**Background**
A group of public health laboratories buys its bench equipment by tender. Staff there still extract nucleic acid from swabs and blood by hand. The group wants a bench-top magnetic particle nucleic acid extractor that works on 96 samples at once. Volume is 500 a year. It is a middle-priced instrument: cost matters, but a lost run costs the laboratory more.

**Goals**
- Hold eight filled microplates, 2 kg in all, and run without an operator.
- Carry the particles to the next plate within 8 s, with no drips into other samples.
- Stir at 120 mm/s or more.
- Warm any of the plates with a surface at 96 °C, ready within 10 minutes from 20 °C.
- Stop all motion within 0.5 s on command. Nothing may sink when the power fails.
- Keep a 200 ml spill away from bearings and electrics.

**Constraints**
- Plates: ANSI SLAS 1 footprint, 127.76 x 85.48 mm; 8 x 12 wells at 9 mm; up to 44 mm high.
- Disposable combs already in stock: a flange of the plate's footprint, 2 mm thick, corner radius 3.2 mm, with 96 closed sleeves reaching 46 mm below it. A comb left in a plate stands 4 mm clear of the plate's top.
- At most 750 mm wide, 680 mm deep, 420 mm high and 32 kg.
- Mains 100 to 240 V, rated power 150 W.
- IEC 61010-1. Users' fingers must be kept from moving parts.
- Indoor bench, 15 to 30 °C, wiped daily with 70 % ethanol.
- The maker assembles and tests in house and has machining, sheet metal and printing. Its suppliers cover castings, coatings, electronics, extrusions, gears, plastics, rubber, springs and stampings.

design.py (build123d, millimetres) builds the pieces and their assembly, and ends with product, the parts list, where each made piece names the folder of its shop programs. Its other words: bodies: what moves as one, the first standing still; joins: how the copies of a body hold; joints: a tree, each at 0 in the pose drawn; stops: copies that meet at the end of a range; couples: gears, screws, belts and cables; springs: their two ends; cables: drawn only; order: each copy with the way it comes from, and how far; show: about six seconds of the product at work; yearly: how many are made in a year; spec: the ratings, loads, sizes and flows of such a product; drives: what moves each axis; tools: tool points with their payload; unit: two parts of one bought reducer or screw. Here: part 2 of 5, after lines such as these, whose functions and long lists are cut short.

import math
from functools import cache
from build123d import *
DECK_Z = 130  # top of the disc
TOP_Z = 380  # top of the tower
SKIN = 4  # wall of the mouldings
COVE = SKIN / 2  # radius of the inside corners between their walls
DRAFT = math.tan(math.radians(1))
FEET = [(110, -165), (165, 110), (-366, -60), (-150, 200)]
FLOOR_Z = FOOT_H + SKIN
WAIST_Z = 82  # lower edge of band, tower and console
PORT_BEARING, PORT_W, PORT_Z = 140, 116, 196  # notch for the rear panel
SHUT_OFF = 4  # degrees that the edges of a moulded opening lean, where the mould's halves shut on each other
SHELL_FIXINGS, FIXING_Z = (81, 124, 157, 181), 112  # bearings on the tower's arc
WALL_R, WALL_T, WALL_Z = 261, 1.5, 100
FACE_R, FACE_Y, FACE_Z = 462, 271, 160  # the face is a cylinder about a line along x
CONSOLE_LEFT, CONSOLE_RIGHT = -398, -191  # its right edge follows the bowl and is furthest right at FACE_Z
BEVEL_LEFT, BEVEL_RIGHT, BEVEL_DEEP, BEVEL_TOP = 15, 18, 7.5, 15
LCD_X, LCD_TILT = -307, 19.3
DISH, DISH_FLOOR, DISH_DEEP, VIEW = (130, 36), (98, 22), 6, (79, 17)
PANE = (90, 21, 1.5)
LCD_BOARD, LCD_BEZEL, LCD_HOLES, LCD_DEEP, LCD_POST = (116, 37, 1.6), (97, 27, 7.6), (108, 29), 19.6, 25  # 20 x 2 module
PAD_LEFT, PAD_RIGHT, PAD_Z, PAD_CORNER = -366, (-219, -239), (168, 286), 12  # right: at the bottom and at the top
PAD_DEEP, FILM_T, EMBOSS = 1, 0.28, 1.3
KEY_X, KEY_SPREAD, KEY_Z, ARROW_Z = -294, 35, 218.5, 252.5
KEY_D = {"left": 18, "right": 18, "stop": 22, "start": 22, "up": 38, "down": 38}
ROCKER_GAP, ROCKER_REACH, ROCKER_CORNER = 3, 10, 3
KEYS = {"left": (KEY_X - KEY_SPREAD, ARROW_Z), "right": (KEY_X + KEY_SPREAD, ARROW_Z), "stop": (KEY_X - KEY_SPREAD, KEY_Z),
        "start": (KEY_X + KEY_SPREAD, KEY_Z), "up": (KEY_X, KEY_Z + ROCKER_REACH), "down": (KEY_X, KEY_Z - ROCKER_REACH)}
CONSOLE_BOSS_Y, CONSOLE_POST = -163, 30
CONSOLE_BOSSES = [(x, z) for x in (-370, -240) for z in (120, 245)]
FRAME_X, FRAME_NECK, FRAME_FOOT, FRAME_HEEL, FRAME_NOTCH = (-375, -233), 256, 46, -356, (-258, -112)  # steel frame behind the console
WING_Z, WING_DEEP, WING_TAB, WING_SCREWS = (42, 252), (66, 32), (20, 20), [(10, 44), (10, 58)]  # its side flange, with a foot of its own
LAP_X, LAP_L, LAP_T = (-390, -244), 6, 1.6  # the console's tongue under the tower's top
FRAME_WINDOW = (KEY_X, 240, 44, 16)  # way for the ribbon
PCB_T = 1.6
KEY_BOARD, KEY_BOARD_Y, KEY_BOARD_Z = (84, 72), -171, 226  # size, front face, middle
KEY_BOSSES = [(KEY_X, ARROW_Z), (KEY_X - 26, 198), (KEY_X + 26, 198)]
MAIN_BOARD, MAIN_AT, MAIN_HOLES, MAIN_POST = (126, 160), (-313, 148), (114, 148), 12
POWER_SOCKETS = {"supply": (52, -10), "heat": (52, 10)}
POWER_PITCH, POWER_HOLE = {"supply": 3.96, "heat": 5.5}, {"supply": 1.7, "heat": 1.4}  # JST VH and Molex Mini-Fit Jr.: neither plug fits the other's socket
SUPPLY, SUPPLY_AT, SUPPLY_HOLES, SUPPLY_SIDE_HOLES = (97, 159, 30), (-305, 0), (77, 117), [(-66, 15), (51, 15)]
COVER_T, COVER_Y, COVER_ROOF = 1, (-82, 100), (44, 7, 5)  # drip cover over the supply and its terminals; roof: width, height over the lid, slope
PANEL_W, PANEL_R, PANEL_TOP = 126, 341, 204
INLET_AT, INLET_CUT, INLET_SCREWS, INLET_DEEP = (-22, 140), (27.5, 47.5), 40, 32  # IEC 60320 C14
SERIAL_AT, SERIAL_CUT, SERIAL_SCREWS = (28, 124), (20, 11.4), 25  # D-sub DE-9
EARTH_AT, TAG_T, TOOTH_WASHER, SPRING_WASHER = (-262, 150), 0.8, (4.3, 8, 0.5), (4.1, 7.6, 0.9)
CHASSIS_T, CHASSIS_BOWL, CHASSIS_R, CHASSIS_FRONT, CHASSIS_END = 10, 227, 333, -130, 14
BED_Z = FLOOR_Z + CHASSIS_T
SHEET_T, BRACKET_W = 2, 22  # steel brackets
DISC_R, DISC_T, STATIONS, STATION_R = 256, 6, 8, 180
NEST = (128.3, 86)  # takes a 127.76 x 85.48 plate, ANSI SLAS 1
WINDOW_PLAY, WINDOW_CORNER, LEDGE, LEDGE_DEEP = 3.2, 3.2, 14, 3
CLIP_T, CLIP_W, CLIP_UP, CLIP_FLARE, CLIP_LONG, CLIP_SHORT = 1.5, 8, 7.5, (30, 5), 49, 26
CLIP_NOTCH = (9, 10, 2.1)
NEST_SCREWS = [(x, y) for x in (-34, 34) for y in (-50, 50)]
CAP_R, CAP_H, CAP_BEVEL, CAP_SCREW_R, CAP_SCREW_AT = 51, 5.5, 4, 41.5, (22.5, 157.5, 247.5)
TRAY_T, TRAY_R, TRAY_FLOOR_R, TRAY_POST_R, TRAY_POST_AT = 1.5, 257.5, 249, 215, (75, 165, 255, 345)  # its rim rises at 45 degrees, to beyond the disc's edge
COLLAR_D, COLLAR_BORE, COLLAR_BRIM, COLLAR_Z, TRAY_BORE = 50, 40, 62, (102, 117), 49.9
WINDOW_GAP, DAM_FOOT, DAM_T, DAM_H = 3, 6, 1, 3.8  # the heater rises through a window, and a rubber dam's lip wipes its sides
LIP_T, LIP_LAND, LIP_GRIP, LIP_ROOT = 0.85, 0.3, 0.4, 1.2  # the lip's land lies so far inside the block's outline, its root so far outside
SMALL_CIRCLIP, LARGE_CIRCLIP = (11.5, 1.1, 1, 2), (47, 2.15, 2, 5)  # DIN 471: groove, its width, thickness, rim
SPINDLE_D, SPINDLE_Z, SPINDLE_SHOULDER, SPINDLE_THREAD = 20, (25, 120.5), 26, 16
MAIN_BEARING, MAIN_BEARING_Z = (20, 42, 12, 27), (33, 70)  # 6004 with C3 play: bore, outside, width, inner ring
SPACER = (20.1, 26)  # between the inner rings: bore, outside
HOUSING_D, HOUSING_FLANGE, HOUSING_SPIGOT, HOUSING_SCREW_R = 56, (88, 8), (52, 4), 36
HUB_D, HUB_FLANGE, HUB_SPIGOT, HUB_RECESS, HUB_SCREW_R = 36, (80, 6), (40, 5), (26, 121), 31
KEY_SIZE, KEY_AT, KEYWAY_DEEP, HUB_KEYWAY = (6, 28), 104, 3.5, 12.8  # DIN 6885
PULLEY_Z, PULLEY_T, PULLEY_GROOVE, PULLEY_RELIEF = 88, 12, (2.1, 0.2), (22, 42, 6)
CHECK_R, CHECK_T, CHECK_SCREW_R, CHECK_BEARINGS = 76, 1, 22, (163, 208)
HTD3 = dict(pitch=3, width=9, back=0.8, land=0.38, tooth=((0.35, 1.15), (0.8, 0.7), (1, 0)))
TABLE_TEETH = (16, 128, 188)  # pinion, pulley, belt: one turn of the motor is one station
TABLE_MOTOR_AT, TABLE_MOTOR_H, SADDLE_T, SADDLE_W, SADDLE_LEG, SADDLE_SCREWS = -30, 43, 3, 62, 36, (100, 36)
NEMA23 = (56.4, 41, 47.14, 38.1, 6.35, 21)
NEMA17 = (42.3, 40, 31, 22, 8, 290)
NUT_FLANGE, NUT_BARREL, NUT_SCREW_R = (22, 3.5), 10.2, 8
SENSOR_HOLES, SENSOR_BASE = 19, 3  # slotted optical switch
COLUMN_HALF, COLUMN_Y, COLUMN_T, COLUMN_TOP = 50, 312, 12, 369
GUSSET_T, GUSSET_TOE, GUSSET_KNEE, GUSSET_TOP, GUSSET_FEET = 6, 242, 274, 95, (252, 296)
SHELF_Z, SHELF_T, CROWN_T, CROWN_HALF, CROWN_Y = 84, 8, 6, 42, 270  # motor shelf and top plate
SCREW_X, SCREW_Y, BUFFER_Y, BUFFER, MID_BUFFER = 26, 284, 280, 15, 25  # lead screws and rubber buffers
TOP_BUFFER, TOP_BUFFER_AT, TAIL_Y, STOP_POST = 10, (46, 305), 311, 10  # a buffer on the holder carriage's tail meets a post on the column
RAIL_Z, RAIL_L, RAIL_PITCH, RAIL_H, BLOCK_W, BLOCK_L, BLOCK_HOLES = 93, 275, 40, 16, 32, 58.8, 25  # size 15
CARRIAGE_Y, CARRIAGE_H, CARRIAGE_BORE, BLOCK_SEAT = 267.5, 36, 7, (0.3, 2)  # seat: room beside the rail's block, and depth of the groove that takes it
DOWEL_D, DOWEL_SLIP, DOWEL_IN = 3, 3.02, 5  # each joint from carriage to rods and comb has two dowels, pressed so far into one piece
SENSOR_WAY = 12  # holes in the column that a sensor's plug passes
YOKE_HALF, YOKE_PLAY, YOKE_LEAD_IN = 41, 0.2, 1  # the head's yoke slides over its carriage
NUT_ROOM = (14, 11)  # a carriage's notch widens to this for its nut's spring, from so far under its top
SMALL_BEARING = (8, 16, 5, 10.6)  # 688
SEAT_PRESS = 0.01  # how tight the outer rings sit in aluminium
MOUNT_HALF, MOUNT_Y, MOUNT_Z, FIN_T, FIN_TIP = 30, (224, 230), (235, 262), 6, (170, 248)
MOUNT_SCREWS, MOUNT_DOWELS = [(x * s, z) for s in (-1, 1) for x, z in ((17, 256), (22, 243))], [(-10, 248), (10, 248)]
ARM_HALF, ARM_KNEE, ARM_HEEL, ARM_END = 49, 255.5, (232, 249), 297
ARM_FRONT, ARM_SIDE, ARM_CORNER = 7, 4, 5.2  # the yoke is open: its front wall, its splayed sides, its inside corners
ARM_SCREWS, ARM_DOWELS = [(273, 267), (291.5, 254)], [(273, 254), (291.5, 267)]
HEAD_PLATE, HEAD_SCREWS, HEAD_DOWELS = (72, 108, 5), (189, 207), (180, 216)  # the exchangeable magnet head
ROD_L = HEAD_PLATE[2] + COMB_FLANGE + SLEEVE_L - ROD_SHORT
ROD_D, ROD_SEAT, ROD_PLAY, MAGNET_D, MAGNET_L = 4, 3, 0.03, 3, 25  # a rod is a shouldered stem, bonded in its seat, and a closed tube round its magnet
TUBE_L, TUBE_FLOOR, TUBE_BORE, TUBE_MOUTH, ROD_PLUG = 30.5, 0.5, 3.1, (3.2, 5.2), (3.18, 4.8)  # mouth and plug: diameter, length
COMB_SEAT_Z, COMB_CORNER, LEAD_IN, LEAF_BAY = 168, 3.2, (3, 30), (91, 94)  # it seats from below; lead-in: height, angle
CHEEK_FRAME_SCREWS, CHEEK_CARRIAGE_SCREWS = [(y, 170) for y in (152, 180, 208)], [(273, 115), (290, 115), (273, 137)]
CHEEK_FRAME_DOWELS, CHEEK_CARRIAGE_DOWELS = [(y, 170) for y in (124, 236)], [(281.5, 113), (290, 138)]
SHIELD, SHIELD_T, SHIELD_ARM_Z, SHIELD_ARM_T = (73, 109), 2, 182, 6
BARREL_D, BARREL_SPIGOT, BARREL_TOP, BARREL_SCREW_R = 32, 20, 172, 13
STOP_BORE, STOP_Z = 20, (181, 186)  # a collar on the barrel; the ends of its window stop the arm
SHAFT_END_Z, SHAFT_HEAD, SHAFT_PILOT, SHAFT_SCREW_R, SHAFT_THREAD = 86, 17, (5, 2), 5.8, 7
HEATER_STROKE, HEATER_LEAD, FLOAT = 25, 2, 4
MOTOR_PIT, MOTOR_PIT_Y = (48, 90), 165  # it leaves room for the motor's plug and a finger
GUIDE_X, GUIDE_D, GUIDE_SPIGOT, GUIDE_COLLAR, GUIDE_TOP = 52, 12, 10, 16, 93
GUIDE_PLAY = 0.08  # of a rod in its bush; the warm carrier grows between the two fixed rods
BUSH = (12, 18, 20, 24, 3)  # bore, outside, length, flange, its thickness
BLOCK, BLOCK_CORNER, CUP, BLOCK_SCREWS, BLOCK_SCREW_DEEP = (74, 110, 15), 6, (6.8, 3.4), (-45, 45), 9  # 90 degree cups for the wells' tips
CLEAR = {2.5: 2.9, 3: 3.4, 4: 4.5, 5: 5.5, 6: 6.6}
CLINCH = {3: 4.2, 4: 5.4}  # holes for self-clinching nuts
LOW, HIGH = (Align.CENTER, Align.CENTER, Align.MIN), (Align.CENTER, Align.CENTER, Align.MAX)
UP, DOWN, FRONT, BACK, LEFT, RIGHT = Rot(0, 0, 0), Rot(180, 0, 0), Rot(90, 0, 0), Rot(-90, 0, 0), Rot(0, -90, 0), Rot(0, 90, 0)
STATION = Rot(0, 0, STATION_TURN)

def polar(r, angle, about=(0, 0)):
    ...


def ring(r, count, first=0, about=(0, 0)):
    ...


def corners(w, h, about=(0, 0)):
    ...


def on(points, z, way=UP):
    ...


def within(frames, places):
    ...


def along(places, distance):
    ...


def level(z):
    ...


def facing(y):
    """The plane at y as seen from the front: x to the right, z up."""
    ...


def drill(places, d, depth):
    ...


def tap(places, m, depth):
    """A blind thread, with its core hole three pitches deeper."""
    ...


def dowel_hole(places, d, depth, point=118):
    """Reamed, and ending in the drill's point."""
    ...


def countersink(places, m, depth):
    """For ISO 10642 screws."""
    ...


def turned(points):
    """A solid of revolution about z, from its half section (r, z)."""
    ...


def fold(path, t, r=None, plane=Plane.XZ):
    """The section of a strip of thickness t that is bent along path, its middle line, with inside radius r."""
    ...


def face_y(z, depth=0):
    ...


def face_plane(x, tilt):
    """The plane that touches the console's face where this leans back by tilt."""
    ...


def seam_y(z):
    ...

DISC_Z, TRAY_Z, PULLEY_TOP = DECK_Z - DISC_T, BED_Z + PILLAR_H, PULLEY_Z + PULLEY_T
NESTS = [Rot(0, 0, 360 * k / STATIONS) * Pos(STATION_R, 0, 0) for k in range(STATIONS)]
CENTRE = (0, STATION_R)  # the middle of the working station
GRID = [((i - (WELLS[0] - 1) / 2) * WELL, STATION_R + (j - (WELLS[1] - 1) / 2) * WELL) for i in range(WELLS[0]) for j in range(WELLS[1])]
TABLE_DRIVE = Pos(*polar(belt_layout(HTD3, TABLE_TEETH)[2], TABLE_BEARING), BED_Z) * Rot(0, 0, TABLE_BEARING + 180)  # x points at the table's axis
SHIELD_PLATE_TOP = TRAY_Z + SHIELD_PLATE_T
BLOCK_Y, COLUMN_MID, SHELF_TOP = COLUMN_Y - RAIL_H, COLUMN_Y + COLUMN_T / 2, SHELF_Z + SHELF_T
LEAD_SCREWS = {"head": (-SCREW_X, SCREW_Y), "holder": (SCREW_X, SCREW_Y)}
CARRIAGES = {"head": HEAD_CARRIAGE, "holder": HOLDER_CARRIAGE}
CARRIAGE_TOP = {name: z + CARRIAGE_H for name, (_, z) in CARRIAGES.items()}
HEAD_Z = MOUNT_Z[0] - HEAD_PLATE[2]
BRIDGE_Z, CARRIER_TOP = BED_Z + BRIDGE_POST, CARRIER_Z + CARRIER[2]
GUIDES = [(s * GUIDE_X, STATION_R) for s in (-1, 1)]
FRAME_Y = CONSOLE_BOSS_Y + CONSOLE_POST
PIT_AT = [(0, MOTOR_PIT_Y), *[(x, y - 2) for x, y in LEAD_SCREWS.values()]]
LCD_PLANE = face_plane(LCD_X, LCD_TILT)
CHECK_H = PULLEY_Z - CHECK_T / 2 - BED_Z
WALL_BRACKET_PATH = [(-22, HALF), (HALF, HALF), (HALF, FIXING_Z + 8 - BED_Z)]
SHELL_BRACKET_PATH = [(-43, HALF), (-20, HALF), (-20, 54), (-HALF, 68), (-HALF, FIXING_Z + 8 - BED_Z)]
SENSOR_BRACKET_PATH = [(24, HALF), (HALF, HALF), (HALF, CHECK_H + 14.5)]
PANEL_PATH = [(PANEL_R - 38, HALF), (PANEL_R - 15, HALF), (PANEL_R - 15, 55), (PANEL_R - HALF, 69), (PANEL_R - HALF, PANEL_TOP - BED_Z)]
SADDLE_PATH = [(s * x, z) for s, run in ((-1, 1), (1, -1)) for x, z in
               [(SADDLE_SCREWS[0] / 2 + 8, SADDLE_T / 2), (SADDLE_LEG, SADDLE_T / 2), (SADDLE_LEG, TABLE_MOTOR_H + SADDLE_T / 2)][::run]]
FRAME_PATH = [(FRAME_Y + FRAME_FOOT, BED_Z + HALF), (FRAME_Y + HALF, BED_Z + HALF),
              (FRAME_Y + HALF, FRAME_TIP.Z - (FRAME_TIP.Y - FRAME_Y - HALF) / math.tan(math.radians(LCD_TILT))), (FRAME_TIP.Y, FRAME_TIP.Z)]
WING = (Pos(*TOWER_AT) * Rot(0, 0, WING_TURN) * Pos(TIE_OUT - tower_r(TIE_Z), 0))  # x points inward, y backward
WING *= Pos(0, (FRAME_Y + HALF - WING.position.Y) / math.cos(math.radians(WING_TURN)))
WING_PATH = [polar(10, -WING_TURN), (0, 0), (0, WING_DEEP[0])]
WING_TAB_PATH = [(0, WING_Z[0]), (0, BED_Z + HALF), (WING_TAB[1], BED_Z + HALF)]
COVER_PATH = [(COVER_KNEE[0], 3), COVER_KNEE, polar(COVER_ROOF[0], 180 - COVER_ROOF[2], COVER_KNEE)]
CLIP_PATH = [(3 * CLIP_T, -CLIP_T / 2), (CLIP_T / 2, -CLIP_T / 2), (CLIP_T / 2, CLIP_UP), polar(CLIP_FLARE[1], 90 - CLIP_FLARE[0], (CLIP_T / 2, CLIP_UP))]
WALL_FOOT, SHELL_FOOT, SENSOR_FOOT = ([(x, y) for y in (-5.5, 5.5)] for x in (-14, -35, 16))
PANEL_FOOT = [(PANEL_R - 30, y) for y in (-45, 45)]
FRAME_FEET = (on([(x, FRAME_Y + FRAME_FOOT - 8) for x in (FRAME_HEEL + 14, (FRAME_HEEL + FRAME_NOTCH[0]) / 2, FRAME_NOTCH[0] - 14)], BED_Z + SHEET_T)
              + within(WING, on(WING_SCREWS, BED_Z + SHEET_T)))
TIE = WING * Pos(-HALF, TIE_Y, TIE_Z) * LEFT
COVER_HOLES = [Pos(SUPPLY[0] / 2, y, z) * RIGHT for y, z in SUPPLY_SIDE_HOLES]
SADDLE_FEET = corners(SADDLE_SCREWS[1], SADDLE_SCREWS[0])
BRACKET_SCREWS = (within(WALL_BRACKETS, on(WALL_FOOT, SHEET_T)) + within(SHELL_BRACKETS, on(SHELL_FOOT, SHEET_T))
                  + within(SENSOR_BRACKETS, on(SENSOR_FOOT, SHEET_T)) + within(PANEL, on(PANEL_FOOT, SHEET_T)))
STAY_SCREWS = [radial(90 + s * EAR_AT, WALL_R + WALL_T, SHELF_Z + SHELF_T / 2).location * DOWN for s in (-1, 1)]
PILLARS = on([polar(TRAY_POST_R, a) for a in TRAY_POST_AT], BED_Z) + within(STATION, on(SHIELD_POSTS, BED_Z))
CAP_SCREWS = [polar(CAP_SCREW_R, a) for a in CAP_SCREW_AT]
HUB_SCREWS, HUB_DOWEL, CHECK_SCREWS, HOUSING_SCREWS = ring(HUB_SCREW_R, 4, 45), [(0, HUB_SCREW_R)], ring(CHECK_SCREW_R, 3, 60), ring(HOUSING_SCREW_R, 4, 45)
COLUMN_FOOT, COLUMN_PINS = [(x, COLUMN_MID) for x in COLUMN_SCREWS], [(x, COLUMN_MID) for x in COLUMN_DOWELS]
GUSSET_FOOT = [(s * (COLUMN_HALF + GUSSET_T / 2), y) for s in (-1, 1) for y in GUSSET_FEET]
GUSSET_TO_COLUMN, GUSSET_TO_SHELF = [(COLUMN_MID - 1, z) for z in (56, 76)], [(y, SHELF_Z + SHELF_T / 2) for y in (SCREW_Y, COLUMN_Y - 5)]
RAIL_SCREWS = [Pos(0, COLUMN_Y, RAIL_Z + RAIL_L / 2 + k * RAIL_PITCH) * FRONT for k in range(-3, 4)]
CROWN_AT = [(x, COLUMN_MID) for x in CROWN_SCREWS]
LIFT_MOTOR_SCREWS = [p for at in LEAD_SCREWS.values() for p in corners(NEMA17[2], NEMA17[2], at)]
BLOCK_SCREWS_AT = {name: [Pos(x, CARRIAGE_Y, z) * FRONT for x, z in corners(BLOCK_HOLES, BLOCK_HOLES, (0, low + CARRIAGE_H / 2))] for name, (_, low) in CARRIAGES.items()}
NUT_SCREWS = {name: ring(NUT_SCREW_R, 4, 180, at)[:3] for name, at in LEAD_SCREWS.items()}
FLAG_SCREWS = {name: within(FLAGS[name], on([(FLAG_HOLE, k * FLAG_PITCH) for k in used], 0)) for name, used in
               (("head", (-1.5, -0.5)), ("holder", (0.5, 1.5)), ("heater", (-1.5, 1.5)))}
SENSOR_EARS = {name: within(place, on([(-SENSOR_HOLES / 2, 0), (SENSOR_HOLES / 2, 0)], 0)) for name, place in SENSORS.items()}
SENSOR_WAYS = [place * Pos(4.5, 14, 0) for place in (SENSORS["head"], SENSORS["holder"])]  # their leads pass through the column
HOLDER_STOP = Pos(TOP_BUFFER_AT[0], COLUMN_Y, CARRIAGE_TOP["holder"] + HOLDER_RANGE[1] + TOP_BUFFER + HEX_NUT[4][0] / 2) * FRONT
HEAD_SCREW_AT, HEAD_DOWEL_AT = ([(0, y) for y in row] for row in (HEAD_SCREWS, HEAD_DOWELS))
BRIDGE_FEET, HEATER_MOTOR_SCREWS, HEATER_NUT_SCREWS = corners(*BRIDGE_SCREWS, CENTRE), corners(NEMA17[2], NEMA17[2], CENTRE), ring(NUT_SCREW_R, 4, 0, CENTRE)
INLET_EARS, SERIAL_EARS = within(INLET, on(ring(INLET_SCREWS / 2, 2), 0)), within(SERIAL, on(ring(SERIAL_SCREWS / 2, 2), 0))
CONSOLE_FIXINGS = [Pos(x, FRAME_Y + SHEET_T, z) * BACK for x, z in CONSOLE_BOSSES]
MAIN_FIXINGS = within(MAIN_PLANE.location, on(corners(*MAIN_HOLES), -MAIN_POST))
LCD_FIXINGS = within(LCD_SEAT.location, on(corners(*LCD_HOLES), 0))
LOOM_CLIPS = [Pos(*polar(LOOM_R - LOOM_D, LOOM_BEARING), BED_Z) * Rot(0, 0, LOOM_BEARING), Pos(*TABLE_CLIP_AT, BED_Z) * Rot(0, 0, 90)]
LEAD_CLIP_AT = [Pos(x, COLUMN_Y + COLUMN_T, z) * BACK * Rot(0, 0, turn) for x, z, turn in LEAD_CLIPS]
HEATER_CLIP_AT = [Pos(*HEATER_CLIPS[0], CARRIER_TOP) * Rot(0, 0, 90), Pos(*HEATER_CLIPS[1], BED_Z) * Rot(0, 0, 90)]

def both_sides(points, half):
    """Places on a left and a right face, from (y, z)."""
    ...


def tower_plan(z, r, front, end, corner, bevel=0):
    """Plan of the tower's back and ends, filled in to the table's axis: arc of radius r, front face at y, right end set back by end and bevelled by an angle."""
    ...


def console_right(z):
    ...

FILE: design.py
def console_body(wall=0):
    """The console as a solid; with wall, the room inside it."""
    sections = []
    for k in range(8):
        z = WAIST_Z - 10 + k * (TOP_Z - WAIST_Z + 20) / 7
        left, right, y = CONSOLE_LEFT + wall, console_right(z) - wall, face_y(z, 0.8 * wall)
        section = Face(Wire.make_polygon([(left - 1.2, y + 40, z), (left + 0.3, y + BEVEL_DEEP, z), (left + 2 * BEVEL_LEFT, y - BEVEL_DEEP, z),
                                          (right - 2 * BEVEL_RIGHT, y - BEVEL_DEEP, z), (right - 0.3, y + BEVEL_DEEP, z), (right + 1.2, y + 40, z)]))
        sections.append((section.fillet_2d(COVE, section.vertices().group_by(Axis.Y)[1]) if wall else section).outer_wire())
    low, high, brow = WAIST_Z + wall, TOP_Z - wall, TOP_Z - BEVEL_TOP - 0.6 * wall
    with BuildPart() as body:
        with BuildSketch(Plane.YZ.offset(CONSOLE_LEFT - 10)) as side:
            with BuildLine():
                ThreePointArc(*[(face_y(z, wall), z) for z in (low + 0.3, FACE_Z, brow)])
                Polyline((face_y(brow, wall), brow), (face_y(brow, wall) + high - brow, high - 0.3), (seam_y(high), high))
                ThreePointArc(*[(seam_y(z), z) for z in (high, TOP_Z - 100, FACE_Z)])
                Polyline((seam_y(FACE_Z), FACE_Z), (seam_y(low), low), (face_y(low + 0.3, wall), low + 0.3))
            make_face()
            if wall:
                fillet(side.vertices().sort_by_distance((face_y(low, wall), low))[0], COVE)
        extrude(amount=CONSOLE_RIGHT - CONSOLE_LEFT + 20)
        add(Solid.make_loft(sections), mode=Mode.INTERSECT)
    return body.part


def dish(wall=0):
    """The hollow round the display; with wall, its bulge inside the console."""
    with BuildPart() as hollow:
        with BuildSketch(LCD_PLANE.offset(0.5)):
            SlotOverall(DISH[0] + 5 * wall, DISH[1] + 3.2 * wall)
        with BuildSketch(LCD_PLANE.offset(-DISH_DEEP - wall)):
            SlotOverall(DISH_FLOOR[0] + 0.3 * wall, DISH_FLOOR[1] + wall)
        loft()
    return hollow.part


def pad_outline(inset=0):
    (z0, z1), left = PAD_Z, PAD_LEFT + inset
    with BuildSketch(facing(-200)) as pad:
        with BuildLine():
            ThreePointArc((PAD_RIGHT[0] - inset, z0 + inset), (sum(PAD_RIGHT) / 2 + 3 - inset, (z0 + z1) / 2), (PAD_RIGHT[1] - inset, z1 - inset))
            Polyline((PAD_RIGHT[1] - inset, z1 - inset), (left, z1 - inset), (left, z0 + inset), (PAD_RIGHT[0] - inset, z0 + inset))
        make_face()
        fillet(pad.vertices(), PAD_CORNER - inset)
    return pad.sketch


def face_drum(depth):
    """All that lies deeper than depth behind the console's face."""
    with BuildPart() as drum:
        with BuildSketch(Plane.YZ.offset(CONSOLE_LEFT - 20)):
            with Locations((FACE_Y, FACE_Z)):
                Circle(FACE_R - depth)
        extrude(amount=CONSOLE_RIGHT - CONSOLE_LEFT + 40)
    return drum.part


def console_openings():
    with BuildPart() as openings:
        extrude(pad_outline(), amount=40, dir=(0, 1, 0))
        add(face_drum(PAD_DEEP), mode=Mode.SUBTRACT)
        add(dish())
        middle = LCD_PLANE.offset(-DISH_DEEP).origin
        with BuildSketch(facing(middle.Y - 5)):
            with Locations((LCD_X, middle.Z)):
                RectangleRounded(VIEW[0] + 0.75, VIEW[1] * math.cos(math.radians(LCD_TILT)) + 0.75, 1.7)
        extrude(amount=-14, taper=SHUT_OFF)
        for x, z in KEYS.values():  # the switches' plungers reach the film through these
            with Locations(Pos(x, face_y(z) + SKIN + 1, z) * FRONT):
                Cone(2.5, 2.8, SKIN + 3, align=LOW)
    return openings.part


def console_bosses():
    with BuildPart() as bosses:
        for places, y, bore, wall in ((CONSOLE_BOSSES, CONSOLE_BOSS_Y, 5, 2.2), (KEY_BOSSES, KEY_BOARD_Y, 1.7, 1.5)):
            for x, z in places:
                length = y - face_y(z, SKIN / 2)
                with Locations(Pos(x, y, z) * FRONT):
                    Cone(bore / 2 + wall, bore / 2 + wall + length * DRAFT, length + 2, align=LOW)
                    if places == KEY_BOSSES:  # for thread-forming screws
                        Cone(bore / 2 + 0.05, bore / 2 - 0.05, min(length - 2, 9), align=LOW, mode=Mode.SUBTRACT)
                    else:  # a seat for the insert, and cored down to the wall behind it
                        Cylinder(bore / 2, min(length - 2, 9), align=LOW, mode=Mode.SUBTRACT)
                        Cone(bore / 2 - 0.1, bore / 2 - 0.5, length - 2, align=LOW, mode=Mode.SUBTRACT)
        add(face_drum(SKIN - 0.5), mode=Mode.INTERSECT)
    return bosses.part


def console_lap():
    """Carries the front edge of the tower's top, and keeps drips that enter the seam off the main board."""
    top = TOP_Z - SKIN - 0.2
    seam, low = seam_y(top), top - LAP_T
    with BuildPart() as lap:
        with BuildSketch(Plane.YZ.offset(LAP_X[0])):
            Polygon((seam - 11, low - 0.3), (seam + LAP_L, low), (seam + LAP_L, top - 0.1), (seam, top), (seam, top + 1), (seam - 9, top + 1), align=None)
        extrude(amount=LAP_X[1] - LAP_X[0])
    return lap.part


def console_room():
    """The room inside, with rounded roots at the dish's bulge and under the tongue."""
    with BuildPart() as room:
        add(console_body(SKIN))
        add(dish(SKIN), mode=Mode.SUBTRACT)
        fillet(room.edges(Select.NEW), COVE)
        add(console_lap(), mode=Mode.SUBTRACT)
        fillet(room.edges(Select.NEW).sort_by(Axis.Y)[0], COVE)
    return room.part


def make_console():
    with BuildPart() as console:
        add(console_body())
        add(console_room(), mode=Mode.SUBTRACT)
        add(console_bosses())
        add(console_lap())
        add(console_openings(), mode=Mode.SUBTRACT)
    return console.part


def key_face(name, inset):
    """A round key, or one half of the rocker."""
    with BuildSketch() as key:
        Circle(KEY_D[name] / 2 - inset)
        if name in ("up", "down"):
            split(bisect_by=Plane.XZ.rotated((0, 0, 180 if name == "up" else 0)).offset(ROCKER_GAP / 2 + inset))
            fillet(key.vertices().filter_by(lambda v: abs(v.Y) < ROCKER_GAP + inset), ROCKER_CORNER - inset)
    return key.face()


def film_side(depth, inset):
    """All that lies behind one face of the film; the keys are embossed with flanks of 45 degrees."""
    with BuildPart() as side:
        for name, (x, z) in KEYS.items():
            middle = KEY_Z if name in ("up", "down") else z
            plane = face_plane(x, math.degrees(math.asin((middle - FACE_Z) / FACE_R))).offset(-depth)
            add(Solid.make_loft([plane.offset(h).from_local_coords(key_face(name, inset + h).outer_wire()) for h in (-0.7, EMBOSS + 0.3)]))
        add(face_drum(depth - EMBOSS), mode=Mode.INTERSECT)
        add(face_drum(depth))
    return side.part


def film_back():
    return film_side(PAD_DEEP, FILM_T * math.tan(math.radians(22.5)))


def make_keypad():
    with BuildPart() as film:
        extrude(pad_outline(0.5), amount=40, dir=(0, 1, 0))
        add(film_side(PAD_DEEP - FILM_T, 0), mode=Mode.INTERSECT)
        add(film_back(), mode=Mode.SUBTRACT)
    return film.part


def make_pane():
    with BuildPart() as pane:
        with BuildSketch():
            RectangleRounded(*PANE[:2], 4)
        extrude(amount=PANE[2])
    return pane.part


def frame_wing():
    """The side flange and its foot, which brace the console against a pull or a push."""
    (low, top), (deep, narrow) = WING_Z, WING_DEEP
    with BuildPart() as wing:
        extrude(fold(WING_PATH, SHEET_T, plane=level(low)), amount=top - low, dir=(0, 0, 1))
        with BuildSketch(Plane.YZ):
            Polygon((deep, WAIST_Z), (deep, top), (narrow, top), align=None)
        extrude(amount=SHEET_T, both=True, mode=Mode.SUBTRACT)
        extrude(fold(WING_TAB_PATH, SHEET_T, plane=facing(WING_TAB[0])), amount=deep - WING_TAB[0], dir=(0, 1, 0))
    return wing.part


def make_console_frame():
    with BuildPart() as frame:
        extrude(fold(FRAME_PATH, SHEET_T, plane=Plane.YZ.offset(FRAME_X[0])), amount=FRAME_X[1] - FRAME_X[0], dir=(1, 0, 0))
        with BuildSketch(facing(FRAME_Y - 1)):  # the leaning top is only as wide as the display
            for s in (-1, 1):
                with Locations((LCD_X + s * (LCD_BOARD[0] / 2 + 23), FRAME_NECK + 50)):
                    RectangleRounded(40, 100, 3)
            with Locations(FRAME_WINDOW[:2]):
                SlotOverall(*FRAME_WINDOW[2:])
        extrude(amount=-40, mode=Mode.SUBTRACT)
        with BuildSketch(level(BED_Z)):  # room for a bracket of the wall
            with Locations(FRAME_NOTCH):
                RectangleRounded(40, 40, 3, align=Align.MIN)
        extrude(amount=SHEET_T, mode=Mode.SUBTRACT)
        with Locations((FRAME_HEEL, FRAME_Y - 1, WING_Z[0])):  # room for the flange's foot
            Box(40, FRAME_FOOT + 2, 20, align=(Align.MAX, Align.MIN, Align.MAX), mode=Mode.SUBTRACT)
        with Locations(WING):
            add(frame_wing())
        drill(FRAME_FEET + CONSOLE_FIXINGS, CLEAR[4], SHEET_T)
        drill([TIE], CLINCH[4], SHEET_T)
        drill(MAIN_FIXINGS + LCD_FIXINGS, CLINCH[3], SHEET_T)
    return frame.part


def board(size, holes, d):
    with BuildPart() as plate:
        with BuildSketch():
            RectangleRounded(*size, 3)
        extrude(amount=PCB_T)
        drill(on(holes, PCB_T), d, PCB_T)
    return plate.part


KEY_BOARD_HOLES = [(x - KEY_X, z - KEY_BOARD_Z) for x, z in KEY_BOSSES]


def make_key_board():
    return board(KEY_BOARD, KEY_BOARD_HOLES, 2.7)


def make_main_board():
    with BuildPart() as main:
        add(board(MAIN_BOARD, corners(*MAIN_HOLES), 3.2))
        for name, at in POWER_SOCKETS.items():
            drill(on(ring(POWER_PITCH[name] / 2, 2, 0, at), PCB_T), POWER_HOLE[name], PCB_T)
    return main.part


# ================================================================ chassis and brackets
def make_chassis():
    with BuildPart() as chassis:
        with BuildSketch(level(FLOOR_Z)) as plan:
            Circle(CHASSIS_BOWL)
            add(tower_plan(0, CHASSIS_R, CHASSIS_FRONT, CHASSIS_END, 8))
            fillet(plan.vertices().filter_by(lambda v: abs(math.hypot(v.X, v.Y) - CHASSIS_BOWL) < 0.01 and abs(v.Y) > 1), 8)
            Circle(HOUSING_SPIGOT[0] / 2, mode=Mode.SUBTRACT)
            with Locations(STATION * Pos(*PIT_AT[0])):  # the heater's motor hangs in here
                RectangleRounded(*MOTOR_PIT, 7, mode=Mode.SUBTRACT)
            with Locations(*within(STATION, on(PIT_AT[1:], 0))):  # a lift's motor is changed through these
                RectangleRounded(NEMA17[0] + 2, NEMA17[0] + 6, 7, mode=Mode.SUBTRACT)
        extrude(amount=CHASSIS_T)
        flush = lambda places: [Pos(p.position.X, p.position.Y, BED_Z) for p in places]
        drill(on(FEET, BED_Z), 6, CHASSIS_T)
        drill(on(HOUSING_SCREWS, BED_Z), 5, CHASSIS_T)
        drill(flush(BRACKET_SCREWS + FRAME_FEET + PILLARS + within(TABLE_DRIVE, on(SADDLE_FEET, 0)) + LOOM_CLIPS + [STATION * HEATER_CLIP_AT[1]]), 4, CHASSIS_T)
        with Locations(*on([EARTH_AT], FLOOR_Z, DOWN)):  # tapped, so that the earth stud can't turn
            CounterSinkHole(4 / 2, 1.12 * 4, CHASSIS_T, 90)
        drill(flush(SENSOR_EARS["heater"] + SENSOR_EARS["shield"] + within(STATION, on(BRIDGE_FEET, 0))), 3, CHASSIS_T)
        drill(within(STATION, on(GUIDES, BED_Z)), GUIDE_SPIGOT, CHASSIS_T)
        drill(within(STATION, on(COLUMN_PINS, BED_Z)), 4, CHASSIS_T)
        countersink(within(STATION, on(COLUMN_FOOT, FLOOR_Z, DOWN)), 5, CHASSIS_T)
        countersink(within(STATION, on(GUSSET_FOOT, FLOOR_Z, DOWN)) + on(corners(*SUPPLY_HOLES, SUPPLY_AT), FLOOR_Z, DOWN), 3, CHASSIS_T)
    return chassis.part


def angle_bracket(path, feet, nuts, m):
    with BuildPart() as bracket:
        extrude(fold(path, SHEET_T), amount=BRACKET_W / 2, both=True)
        drill(on(feet, SHEET_T), CLEAR[4], SHEET_T)
        drill([Pos(SHEET_T, 0, z) * RIGHT for z in nuts], CLINCH[m], 2 * SHEET_T)
    return bracket.part


def make_wall_bracket():
    return angle_bracket(WALL_BRACKET_PATH, WALL_FOOT, [FIXING_Z - BED_Z], 4)


def make_shell_bracket():
    return angle_bracket(SHELL_BRACKET_PATH, SHELL_FOOT, [FIXING_Z - BED_Z], 4)


def make_sensor_bracket():
    return angle_bracket(SENSOR_BRACKET_PATH, SENSOR_FOOT, [CHECK_H + s * SENSOR_HOLES / 2 for s in (-1, 1)], 3)


def make_supply_cover():
    """Sheds whatever gets behind the wall onto the chassis, clear of the supply's vents and terminals."""
    with BuildPart() as cover:
        extrude(fold(COVER_PATH, COVER_T, plane=facing(COVER_Y[0])), amount=COVER_Y[1] - COVER_Y[0], dir=(0, 1, 0))
        drill(along(COVER_HOLES, COVER_T), CLEAR[3], COVER_T)
    return cover.part


def make_rear_panel():
    with BuildPart() as panel:
        extrude(fold(PANEL_PATH, SHEET_T), amount=PANEL_W / 2, both=True)
        with BuildSketch(Plane.YZ.offset(PANEL_R)):
            with Locations((0, -BED_Z)):
                with Locations(INLET_AT):
                    RectangleRounded(*INLET_CUT, 1.5)
                with Locations(SERIAL_AT):
                    RectangleRounded(*SERIAL_CUT, 2)
                with Locations((0, PORT_Z - 15)):  # vents
                    with GridLocations(7, 0, 13, 1):
                        SlotOverall(18, 3, rotation=90)
                with Locations((SERIAL_AT[0], SERIAL_AT[1] + 28)):
                    with GridLocations(7, 0, 5, 1):
                        SlotOverall(24, 3, rotation=90)
        extrude(amount=-SHEET_T, mode=Mode.SUBTRACT)
        drill(on(PANEL_FOOT, SHEET_T), CLEAR[4], SHEET_T)
        drill(INLET_EARS, CLINCH[3], SHEET_T)
        drill(SERIAL_EARS, 2.5, SHEET_T)
    return panel.part


# ================================================================ table
WINDOW = (NEST[0] + WINDOW_PLAY, NEST[1] + WINDOW_PLAY)
# the eight tabs of a nest: on the plate's outline, x pointing away from the plate
CLIP_TABS = [Rot(0, 0, a) * Pos(NEST[k] / 2, s * apart, 0) for a, k, apart in ((0, 0, CLIP_SHORT), (90, 1, CLIP_LONG), (180, 0, CLIP_SHORT), (270, 1, CLIP_LONG)) for s in (-1, 1)]


def window_opening():
    """What stays open between the four ledges that carry a plate."""
    with BuildSketch() as opening:
        Rectangle(*WINDOW)
        chamfer(opening.vertices(), LEDGE)
        fillet(opening.vertices(), WINDOW_CORNER + 1)
    return opening.sketch


def make_disc():
    with BuildPart() as disc:
        with BuildSketch(level(DISC_Z)):
            Circle(DISC_R)
            Circle(HUB_SPIGOT[0] / 2, mode=Mode.SUBTRACT)
            with Locations(*NESTS):
                add(window_opening(), mode=Mode.SUBTRACT)
            with Locations(*within(NESTS, CLIP_TABS)):  # the flared clips pass through these
                RectangleRounded(*CLIP_NOTCH, mode=Mode.SUBTRACT)
        extrude(amount=DISC_T)
        with BuildSketch(level(DECK_Z)):
            with Locations(*NESTS):
                RectangleRounded(*WINDOW, WINDOW_CORNER)
        extrude(amount=-LEDGE_DEEP, mode=Mode.SUBTRACT)
        drill(within(NESTS, on(NEST_SCREWS, DECK_Z)), 3, DISC_T)
        drill(on(CAP_SCREWS, DECK_Z), 2.5, DISC_T)
        drill(on(HUB_DOWEL, DECK_Z), 4.05, DISC_T)
        countersink(on(HUB_SCREWS, DECK_Z), 5, DISC_T)
    return disc.part


def nest_ring():
    """The flat part of a nest frame; it keeps to its eighth of the disc."""
    length, width = NEST[0] / 2 + 2 * CLIP_T, NEST[1] / 2 + 2 * CLIP_T
    half = [(-length - 6, 42.5), (-length + 27, width + 10), (length - 10, width + 10), (length + 6, 36)]
    with BuildSketch() as frame:
        Polygon(*[(x, -y) for x, y in half], *half[::-1], align=None)
        fillet(frame.vertices(), 4)
        with BuildSketch(mode=Mode.SUBTRACT) as opening:
            Rectangle(2 * length, 2 * width)
            chamfer(opening.vertices(), LEDGE - 2)
            with Locations((0, width), (0, -width)):  # a lip stiffens each long side between its clips
                RectangleRounded(2 * CLIP_LONG - CLIP_W - 6, 9, 1.5, mode=Mode.SUBTRACT)
        with Locations(*NEST_SCREWS):
            Circle(CLEAR[3] / 2, mode=Mode.SUBTRACT)
    return frame.sketch


def make_nest_frame():
    with BuildPart() as tab:
        extrude(fold(CLIP_PATH, CLIP_T), amount=CLIP_W / 2, both=True)
    with BuildPart() as frame:
        extrude(nest_ring(), amount=CLIP_T, dir=(0, 0, -1))
        with Locations(*CLIP_TABS):
            add(tab.part)
    return frame.part


def make_cap():
    with BuildPart() as cap:
        add(turned([(0, 0), (CAP_R, 0), (CAP_R, CAP_H - CAP_BEVEL), (CAP_R - CAP_BEVEL, CAP_H), (0, CAP_H)]))
        with Locations(*on(CAP_SCREWS, CAP_H)):
            CounterBoreHole(CLEAR[2.5] / 2, 2.5, 3)
    return cap.part


TRAY_RISE, TRAY_BEND = TRAY_T / 2 + TRAY_R - TRAY_FLOOR_R, 4
TRAY_PATH = [(0, TRAY_T / 2), (TRAY_FLOOR_R, TRAY_T / 2), (TRAY_R, TRAY_RISE)]


def round_the_block(gap, z=0):
    """The heating block's outline, grown by gap, about the block's middle."""
    with BuildSketch(level(z)) as outline:
        RectangleRounded(BLOCK[0] + 2 * gap, BLOCK[1] + 2 * gap, BLOCK_CORNER + gap)
    return outline.sketch


def make_tray():
    with BuildPart() as tray:
        revolve(fold(TRAY_PATH, TRAY_T, TRAY_BEND), axis=Axis.Z)
        with BuildSketch():
            Circle(TRAY_BORE / 2)
            with Locations(STATION * Pos(*CENTRE)):
                add(round_the_block(WINDOW_GAP))
        extrude(amount=TRAY_RISE, mode=Mode.SUBTRACT)
        drill(on([polar(TRAY_POST_R, a) for a in TRAY_POST_AT], TRAY_T), CLEAR[4], TRAY_T)
    return tray.part


def dam_outside():
    """A spigot in the tray's window, a foot on the tray, and the lip's back."""
    lean = (LIP_ROOT + LIP_GRIP) / (TRAY_T + DAM_H - LIP_LAND)
    with BuildPart() as body:
        extrude(round_the_block(WINDOW_GAP), amount=-TRAY_T)
        extrude(round_the_block(WINDOW_GAP + DAM_FOOT), amount=DAM_T)
        loft([round_the_block(LIP_ROOT + LIP_T - lean * (TRAY_T + z), z) for z in (DAM_T, DAM_H)], ruled=True)
    return body.part


def dam_inside():
    with BuildPart() as room:
        loft([round_the_block(gap, z) for gap, z in ((LIP_ROOT, -TRAY_T), (-LIP_GRIP, DAM_H - LIP_LAND), (-LIP_GRIP, DAM_H))], ruled=True)
    return room.part


def make_dam():
    """Closes the tray's window, to which it is bonded. Its thin lip stands at 18 degrees to the block and bends away from it, so it can't wedge
    below a friction of 1.9. It grips with 4 N in all; dry, it drags 7 N as the block sinks and 3 N as it rises"""
    with BuildPart() as dam:
        add(dam_outside())
        add(dam_inside(), mode=Mode.SUBTRACT)
    return dam.part


# half sections (r, z) of the turned pieces
def bevelled(points, *places, size=0.5):
    """The half section with a lead-in chamfer at the corners of those numbers."""
    out = []
    for k, p in enumerate(points):
        ends = [Vector(*p) + (Vector(*q) - Vector(*p)).normalized() * size for q in (points[k - 1], points[(k + 1) % len(points)])]
        out += [(round(v.X, 3), round(v.Y, 3)) for v in ends] if k in places else [p]
    return out


def stepped(low, *steps):
    """The corners of a stepped round, from the height of its lower end and (diameter, height of its top) for each step."""
    starts = [low] + [top for _, top in steps]
    return [(d / 2, z) for (d, top), start in zip(steps, starts) for z in (start, top)]


MAIN_SEAT, SMALL_SEAT = MAIN_BEARING[1] - SEAT_PRESS, SMALL_BEARING[1] - SEAT_PRESS
BEARING_TOPS = [z + MAIN_BEARING[2] for z in MAIN_BEARING_Z]
HOUSING_LOW, HUB_TOP, THREAD_END = BED_Z - HOUSING_SPIGOT[1], DISC_Z + HUB_SPIGOT[1], MAIN_BEARING_Z[0] - 1
SPINDLE_OUT = bevelled([(0, SPINDLE_Z[0]), *stepped(SPINDLE_Z[0], (SPINDLE_D, THREAD_END), (SPINDLE_D - 1.6, THREAD_END + 2), (SPINDLE_D + 0.01, BEARING_TOPS[1]),
                                                    (SPINDLE_SHOULDER, PULLEY_Z), (SPINDLE_D - 0.02, SPINDLE_Z[1])), (0, SPINDLE_Z[1])], 1, 10, size=0.8)
HOUSING_OUT = bevelled([(0, HOUSING_LOW), *stepped(HOUSING_LOW, (HOUSING_SPIGOT[0] - 0.04, BED_Z), (HOUSING_FLANGE[0], BED_Z + HOUSING_FLANGE[1]),
                                                   (HOUSING_D, BEARING_TOPS[1])), (0, BEARING_TOPS[1])], 1, 3, 4, 6)
HOUSING_IN = bevelled([(30, HOUSING_LOW), *stepped(HOUSING_LOW, (MAIN_SEAT, BEARING_TOPS[0]), (MAIN_BEARING[1] - 5, MAIN_BEARING_Z[1]),
                                                   (MAIN_SEAT, BEARING_TOPS[1])), (30, BEARING_TOPS[1])], 1, 6)[1:-1]
SPACER_IN = bevelled([(30, BEARING_TOPS[0]), *stepped(BEARING_TOPS[0], (SPACER[0], MAIN_BEARING_Z[1])), (30, MAIN_BEARING_Z[1])], 2)[1:-1]

HUB_OUT = bevelled([(0, PULLEY_TOP), *stepped(PULLEY_TOP, (HUB_D, DISC_Z - HUB_FLANGE[1]), (HUB_FLANGE[0], DISC_Z), (HUB_SPIGOT[0] - 0.04, HUB_TOP)), (0, HUB_TOP)], 1, 3, 4, 6)
HUB_IN = bevelled([(30, PULLEY_TOP), *stepped(PULLEY_TOP, (SPINDLE_D, HUB_RECESS[1]), (HUB_RECESS[0], HUB_TOP)), (30, HUB_TOP)], 1, 4)[1:-1]
COLLAR_OUT = bevelled([(0, COLLAR_Z[0]), *stepped(COLLAR_Z[0], (COLLAR_D, TRAY_Z + TRAY_T), (COLLAR_BRIM, COLLAR_Z[1])), (0, COLLAR_Z[1])], 1, 4, size=1)
COLLAR_GROOVE_Z = TRAY_Z - LARGE_CIRCLIP[1]
COLLAR_IN = stepped(COLLAR_Z[0], (COLLAR_BORE, COLLAR_Z[1]))
BARREL_OUT = bevelled([(0, TRAY_Z), *stepped(TRAY_Z, (BARREL_SPIGOT - 0.04, SHIELD_PLATE_TOP), (BARREL_D, STOP_Z[1])), (0, STOP_Z[1])], 1, 3, 4)
BARREL_IN = bevelled([(30, TRAY_Z), *stepped(TRAY_Z, (SMALL_SEAT, TRAY_Z + SMALL_BEARING[2]), (13, BARREL_TOP - SMALL_BEARING[2]), (SMALL_SEAT, BARREL_TOP),
                                              (STOP_BORE, STOP_Z[1])), (30, STOP_Z[1])], 1, 6, size=0.3)[1:-1]
SHAFT_OUT = bevelled([(0, SHAFT_END_Z), *stepped(SHAFT_END_Z, (SMALL_BEARING[0], BARREL_TOP), (SMALL_BEARING[3] - 0.2, BARREL_TOP + 1), (SHAFT_HEAD, SHIELD_ARM_Z),
                                                 (SHAFT_PILOT[0] - 0.04, SHIELD_ARM_Z + SHAFT_PILOT[1])), (0, SHIELD_ARM_Z + SHAFT_PILOT[1])], 1, 8)
BUSH_LOW, CLIP_Z = CARRIER_TOP + BUSH[4] - BUSH[2], CARRIER_TOP + BUSH[4] + HEATER_STROKE
GUIDE_OUT = bevelled([(0, FLOOR_Z + 1), *stepped(FLOOR_Z + 1, (GUIDE_SPIGOT + 0.03, BED_Z), (GUIDE_COLLAR, BUSH_LOW), (GUIDE_D - GUIDE_PLAY, CLIP_Z), (SMALL_CIRCLIP[0], CLIP_Z + SMALL_CIRCLIP[1]),
                                                 (GUIDE_D - GUIDE_PLAY, GUIDE_TOP)), (0, GUIDE_TOP)], 1, 10)

TUBE_OUT = bevelled([(0, 0), *stepped(0, (ROD_D, TUBE_L)), (0, TUBE_L)], 1, size=0.3)
TUBE_IN = stepped(TUBE_FLOOR, (TUBE_BORE, TUBE_L - TUBE_MOUTH[1]), (TUBE_MOUTH[0], TUBE_L))
STEM_OUT = bevelled([(0, TUBE_L - ROD_PLUG[1]), *stepped(TUBE_L - ROD_PLUG[1], (ROD_PLUG[0], TUBE_L), (ROD_D, ROD_L - HEAD_PLATE[2]), (ROD_SEAT - ROD_PLAY, ROD_L)),
                     (0, ROD_L)], 1, 6, size=0.3)


def bore(points):
    add(turned([(0, points[0][1]), *points, (0, points[-1][1])]), mode=Mode.SUBTRACT)


def hub_keyway(z0, z1):
    with Locations((0, 0, z0)):
        Box(HUB_KEYWAY, KEY_SIZE[0], z1 - z0, align=(Align.MIN, Align.CENTER, Align.MIN), mode=Mode.SUBTRACT)


KEY_PLANE_ON_SPINDLE = Plane((SPINDLE_D / 2 - KEYWAY_DEEP, 0, KEY_AT), x_dir=(0, 0, 1), z_dir=(1, 0, 0))


def make_spindle():
    with BuildPart() as spindle:
        add(turned(SPINDLE_OUT))
        with BuildSketch(KEY_PLANE_ON_SPINDLE):
            SlotOverall(KEY_SIZE[1], KEY_SIZE[0])
        extrude(amount=KEY_SIZE[0], mode=Mode.SUBTRACT)
        tap([Pos(0, 0, SPINDLE_Z[1])], 6, SPINDLE_THREAD)
    return spindle.part


def make_spindle_housing():
    with BuildPart() as housing:
        add(turned(HOUSING_OUT))
        bore(HOUSING_IN)
        drill(on(HOUSING_SCREWS, BED_Z + HOUSING_FLANGE[1]), CLEAR[5], HOUSING_FLANGE[1])
    return housing.part


def make_bearing_spacer():
    """Takes the lock nut's force past the balls. It is matched to the housing's shoulders, 0.02 shorter, which takes up the bearings' play."""
    with BuildPart() as spacer:
        with Locations((0, 0, BEARING_TOPS[0])):
            Cylinder(SPACER[1] / 2, MAIN_BEARING_Z[1] - BEARING_TOPS[0], align=LOW)
        bore(SPACER_IN)
    return spacer.part


def make_hub():
    with BuildPart() as hub:
        add(turned(HUB_OUT))
        bore(HUB_IN)
        hub_keyway(PULLEY_TOP, HUB_TOP)
        drill(on(HUB_SCREWS, DISC_Z), 5, HUB_FLANGE[1])
        drill(on(HUB_DOWEL, DISC_Z), 4, HUB_FLANGE[1])
    return hub.part


def make_spill_collar():
    with BuildPart() as collar:
        add(turned(COLLAR_OUT))
        bore(COLLAR_IN)
        with BuildSketch(Plane.XZ):
            with Locations((LARGE_CIRCLIP[0] / 2, COLLAR_GROOVE_Z)):
                Rectangle(LARGE_CIRCLIP[3], LARGE_CIRCLIP[1], align=Align.MIN)
        revolve(axis=Axis.Z, mode=Mode.SUBTRACT)
    return collar.part


PULLEY_R = TABLE_TEETH[1] * HTD3["pitch"] / math.tau - HTD3["land"]
PULLEY_GROOVES = ring(PULLEY_R - PULLEY_GROOVE[1], TABLE_TEETH[1])


def make_table_pulley():
    with BuildPart() as pulley:
        with BuildSketch(level(PULLEY_Z)):
            Circle(PULLEY_R)
            Circle(SPINDLE_D / 2, mode=Mode.SUBTRACT)
            with Locations(*PULLEY_GROOVES):
                Circle(PULLEY_GROOVE[0] / 2, mode=Mode.SUBTRACT)
            with PolarLocations(PULLEY_RELIEF[1], PULLEY_RELIEF[2], 30):
                Circle(PULLEY_RELIEF[0] / 2, mode=Mode.SUBTRACT)
        extrude(amount=PULLEY_T)
        hub_keyway(PULLEY_Z, PULLEY_TOP)
        drill(on(CHECK_SCREWS, PULLEY_TOP), 3, PULLEY_T)
    return pulley.part


def make_check_disc():
    """A slot for each station, and a deeper one for home."""
    with BuildPart() as check:
        with BuildSketch():
            Circle(CHECK_R)
            Circle(SPINDLE_SHOULDER / 2 + 0.2, mode=Mode.SUBTRACT)
            with PolarLocations(CHECK_R, STATIONS):
                Rectangle(8, 2, mode=Mode.SUBTRACT)
            with Locations((-CHECK_R, 0)):
                Rectangle(18, 2, mode=Mode.SUBTRACT)
        extrude(amount=CHECK_T)
        drill(on(CHECK_SCREWS, CHECK_T), CLEAR[3], CHECK_T)
    return check.part


def make_motor_saddle():
    top = TABLE_MOTOR_H + SADDLE_T
    with BuildPart() as saddle:
        extrude(fold(SADDLE_PATH, SADDLE_T, plane=Plane.YZ), amount=SADDLE_W / 2, both=True)
        with BuildSketch():  # slots to tension the belt
            with Locations(*SADDLE_FEET):
                SlotOverall(12, CLEAR[4])
        extrude(amount=SADDLE_T, mode=Mode.SUBTRACT)
        drill([Pos(0, 0, top)], NEMA23[3] + 0.3, SADDLE_T)
        drill(on(corners(NEMA23[2], NEMA23[2]), top), CLINCH[4], SADDLE_T)
    return saddle.part


# ================================================================ lifts
def make_column():
    with BuildPart() as column:
        with Locations((0, COLUMN_MID, BED_Z)):
            Box(2 * COLUMN_HALF, COLUMN_T, COLUMN_TOP - BED_Z, align=LOW)
        drill(RAIL_SCREWS + within(STATION.inverse(), SENSOR_EARS["head"] + SENSOR_EARS["holder"]), 3, COLUMN_T)
        drill(within(STATION.inverse(), SENSOR_WAYS), SENSOR_WAY, COLUMN_T)
        drill([*LEAD_CLIP_AT, HOLDER_STOP], 4, COLUMN_T)
        tap(on(COLUMN_FOOT, BED_Z, DOWN), 5, 12)
        dowel_hole(on(COLUMN_PINS, BED_Z, DOWN), 4.05, 10)
        tap(on(CROWN_AT, COLUMN_TOP) + both_sides(GUSSET_TO_COLUMN, COLUMN_HALF), 4, 8)
    return column.part


def make_gusset():
    """Lies in y and z, about x = 0."""
    back = COLUMN_Y + COLUMN_T - 1
    with BuildPart() as gusset:
        with BuildSketch(Plane.YZ):
            Polygon((GUSSET_TOE, BED_Z), (back, BED_Z), (back, GUSSET_TOP), (GUSSET_KNEE, GUSSET_TOP), (GUSSET_TOE, BED_Z + 16), align=None)
        extrude(amount=GUSSET_T / 2, both=True)
        drill([Pos(GUSSET_T / 2, y, z) * RIGHT for y, z in GUSSET_TO_COLUMN + GUSSET_TO_SHELF], CLEAR[4], GUSSET_T)
        tap(on([(0, y) for y in GUSSET_FEET], BED_Z, DOWN), 3, 8)
    return gusset.part


def make_motor_shelf():
    with BuildPart() as shelf:
        with BuildSketch(level(SHELF_Z)):
            with Locations((0, COLUMN_Y)):
                Rectangle(2 * COLUMN_HALF, 60, align=(Align.CENTER, Align.MAX))
            Circle(WALL_R + 2 * WALL_T, mode=Mode.SUBTRACT)  # the mask's stay lies against this edge
        extrude(amount=SHELF_T)
        drill(on(LEAD_SCREWS.values(), SHELF_TOP), NEMA17[3] + 0.1, SHELF_T)
        drill(on(LIFT_MOTOR_SCREWS, SHELF_TOP), CLEAR[3], SHELF_T)
        drill([Pos(0, BUFFER_Y, SHELF_TOP)], 4, SHELF_T)
        tap(both_sides(GUSSET_TO_SHELF, COLUMN_HALF), 4, 8)
        tap(along(STAY_SCREWS, 0.5 - WALL_T), 3, 6)
    return shelf.part


def make_crown_plate():
    """The lead screws' bearings go in from above and lie on a lip; the tower's top covers them."""
    top = COLUMN_TOP + CROWN_T
    with BuildPart() as crown:
        with BuildSketch(level(COLUMN_TOP)):
            with Locations((0, CROWN_Y)):
                RectangleRounded(2 * CROWN_HALF, COLUMN_Y + COLUMN_T - CROWN_Y, 4, align=(Align.CENTER, Align.MIN))
        extrude(amount=CROWN_T)
        drill(on(LEAD_SCREWS.values(), top), SMALL_SEAT, SMALL_BEARING[2])
        drill(on(LEAD_SCREWS.values(), top), 13, CROWN_T)
        drill([Pos(0, BUFFER_Y, top)], 4, CROWN_T)
        countersink(on(CROWN_AT, top), 4, CROWN_T)
    return crown.part


def carriage(name, side_screws, side_dowels):
    """The left flank of the groove in its back is pushed against the rail's block as the screws are tightened, and squares it.
    One notch takes its own nut, the other lets the other lift's screw pass."""
    (half, low), top = CARRIAGES[name], CARRIAGE_TOP[name]
    with BuildPart() as block:
        with BuildSketch(level(low)) as plan:
            with Locations((0, CARRIAGE_Y)):
                Rectangle(2 * half, BLOCK_Y + BLOCK_SEAT[1] - CARRIAGE_Y, align=(Align.CENTER, Align.MIN))
            chamfer(plan.vertices().group_by(Axis.Y)[0], YOKE_LEAD_IN)
            if name == "holder":  # the tail that carries the top buffer
                with Locations((SCREW_X, BLOCK_Y)):
                    Rectangle(half - SCREW_X, TAIL_Y - BLOCK_Y, align=Align.MIN)
            with Locations((-BLOCK_W / 2, BLOCK_Y)):
                Rectangle(BLOCK_W + BLOCK_SEAT[0], BLOCK_SEAT[1], align=Align.MIN, mode=Mode.SUBTRACT)
            with Locations(*[(x, y + 20) for x, y in LEAD_SCREWS.values()]):
                SlotCenterToCenter(40, NUT_BARREL + 0.2, rotation=90, mode=Mode.SUBTRACT)
        extrude(amount=CARRIAGE_H)
        with BuildSketch(level(low)):
            with Locations((LEAD_SCREWS[name][0], SCREW_Y + 20)):
                SlotCenterToCenter(40, NUT_ROOM[0], rotation=90)
        extrude(amount=CARRIAGE_H - NUT_ROOM[1], mode=Mode.SUBTRACT)
        with Locations(*BLOCK_SCREWS_AT[name]):
            CounterBoreHole(CLEAR[3] / 2, 3, CARRIAGE_BORE, BLOCK_Y - CARRIAGE_Y)
        tap(on(NUT_SCREWS[name], top) + FLAG_SCREWS[name], 3, 7)
        tap(both_sides(side_screws, half), 4, 10)
        dowel_hole(both_sides(side_dowels, half), DOWEL_D, DOWEL_IN + 1)
        if name == "holder":  # for the middle and the top buffer
            tap(on([(0, BUFFER_Y), TOP_BUFFER_AT], top), 4, 8)
    return block.part


def make_head_carriage():
    return carriage("head", ARM_SCREWS, ARM_DOWELS)


def make_holder_carriage():
    return carriage("holder", CHEEK_CARRIAGE_SCREWS, CHEEK_CARRIAGE_DOWELS)


ARM_SHOULDER = ARM_KNEE - 1.5
ARM_ROOF = [(MOUNT_Y[1], MOUNT_Z[1]), (ARM_SHOULDER, CARRIAGE_TOP["head"])]
ARM_BELLY = [(ARM_HEEL[0], MOUNT_Z[0]), (ARM_KNEE, ARM_HEEL[1])]
FIN_ROOF = [FIN_TIP, (MOUNT_Y[0] - 3, MOUNT_Z[1])]


def make_head_arm():
    """An open yoke that reaches round the slot's mask. Its thin sides give by its play, as the screws draw the legs onto the carriage."""
    splay, back = math.atan2(ARM_HALF - MOUNT_HALF, ARM_SHOULDER - MOUNT_Y[1]), MOUNT_Y[1] + ARM_FRONT
    corner = MOUNT_HALF - ARM_SIDE / math.cos(splay) + ARM_FRONT * math.tan(splay)
    inside = [(YOKE_HALF, back + (YOKE_HALF - corner) / math.tan(splay)), (corner, back)]
    half = [(MOUNT_HALF, MOUNT_Y[1]), (ARM_HALF, ARM_SHOULDER), (ARM_HALF, ARM_END), (YOKE_HALF, ARM_END), *inside]
    with BuildPart() as arm:
        with BuildSketch(level(MOUNT_Z[0])) as plan:
            Polygon(*half, *[(-x, y) for x, y in half[::-1]], align=None)
            fillet(plan.vertices().filter_by_position(Axis.Y, back - 1, ARM_SHOULDER - 1), ARM_CORNER)
            chamfer(plan.vertices().group_by(Axis.Y)[-1].sort_by(Axis.X)[1:3], YOKE_LEAD_IN)
        extrude(amount=CARRIAGE_TOP["head"] - MOUNT_Z[0])
        with BuildSketch(Plane.YZ):
            Polygon((MOUNT_Y[1], MOUNT_Z[0]), *ARM_BELLY, (ARM_END, ARM_HEEL[1]), (ARM_END, CARRIAGE_TOP["head"]), *ARM_ROOF[::-1], align=None)
        extrude(amount=ARM_HALF, both=True, mode=Mode.INTERSECT)
        drill(both_sides(ARM_SCREWS, ARM_HALF), CLEAR[4], ARM_HALF - YOKE_HALF)
        drill(both_sides(ARM_DOWELS, ARM_HALF), DOWEL_SLIP, ARM_HALF - YOKE_HALF)
        drill([Pos(x, MOUNT_Y[1], z) * FRONT for x, z in MOUNT_SCREWS], 3, ARM_FRONT)
        drill([Pos(x, MOUNT_Y[1], z) * FRONT for x, z in MOUNT_DOWELS], DOWEL_D, ARM_FRONT)
    return arm.part


def make_head_mount():
    front, back = MOUNT_Y
    half = [(FIN_T / 2, FIN_TIP[0]), (FIN_T / 2, front), (MOUNT_HALF, front), (MOUNT_HALF, back)]
    with BuildPart() as mount:
        with BuildSketch(level(MOUNT_Z[0])) as plan:
            Polygon(*half, *[(-x, y) for x, y in half[::-1]], align=None)
            fillet(plan.vertices().filter_by(lambda v: abs(v.Y - front) < 0.01 and abs(v.X) < FIN_T), 3.2)
        extrude(amount=MOUNT_Z[1] - MOUNT_Z[0])
        with BuildSketch(Plane.YZ):
            Polygon(*FIN_ROOF, (FIN_TIP[0], MOUNT_Z[1]), align=None)
        extrude(amount=FIN_T, both=True, mode=Mode.SUBTRACT)
        countersink([Pos(x, front, z) * FRONT for x, z in MOUNT_SCREWS], 3, back - front)
        drill([Pos(x, front, z) * FRONT for x, z in MOUNT_DOWELS], DOWEL_SLIP, back - front)
        tap(on(HEAD_SCREW_AT, MOUNT_Z[0], DOWN), 3, 8)
        dowel_hole(on(HEAD_DOWEL_AT, MOUNT_Z[0], DOWN), DOWEL_D, DOWEL_IN + 1, point=140)
    return mount.part


def make_head_plate():
    with BuildPart() as plate:
        with BuildSketch(level(HEAD_Z)):
            with Locations(CENTRE):
                RectangleRounded(*HEAD_PLATE[:2], 2)
        extrude(amount=HEAD_PLATE[2])
        drill(on(GRID, MOUNT_Z[0]), ROD_SEAT, HEAD_PLATE[2])
        drill(on(HEAD_DOWEL_AT, MOUNT_Z[0]), DOWEL_SLIP, HEAD_PLATE[2])
        countersink(on(HEAD_SCREW_AT, HEAD_Z, DOWN), 3, HEAD_PLATE[2])
    return plate.part


def make_rod_tube():
    """Thin, non-magnetic and closed at the tip. The magnet stands on its floor, and the stem's plug seals it in."""
    with BuildPart() as tube:
        add(turned(TUBE_OUT))
        bore(TUBE_IN)
    return tube.part


def make_rod_stem():
    """Its shoulders set the rod's length and square it: one on the tube's mouth, the other under the head's plate."""
    return turned(STEM_OUT)


def comb_seat(z, grow=0):
    """Its four corners locate the comb both ways within 0.27; its lead-in catches one that lies 2 off."""
    with BuildSketch(level(z)) as seat:
        with Locations(CENTRE):
            RectangleRounded(NEST[1] + 2 * grow, NEST[0] + 2 * grow, COMB_CORNER + grow)
    return seat.sketch
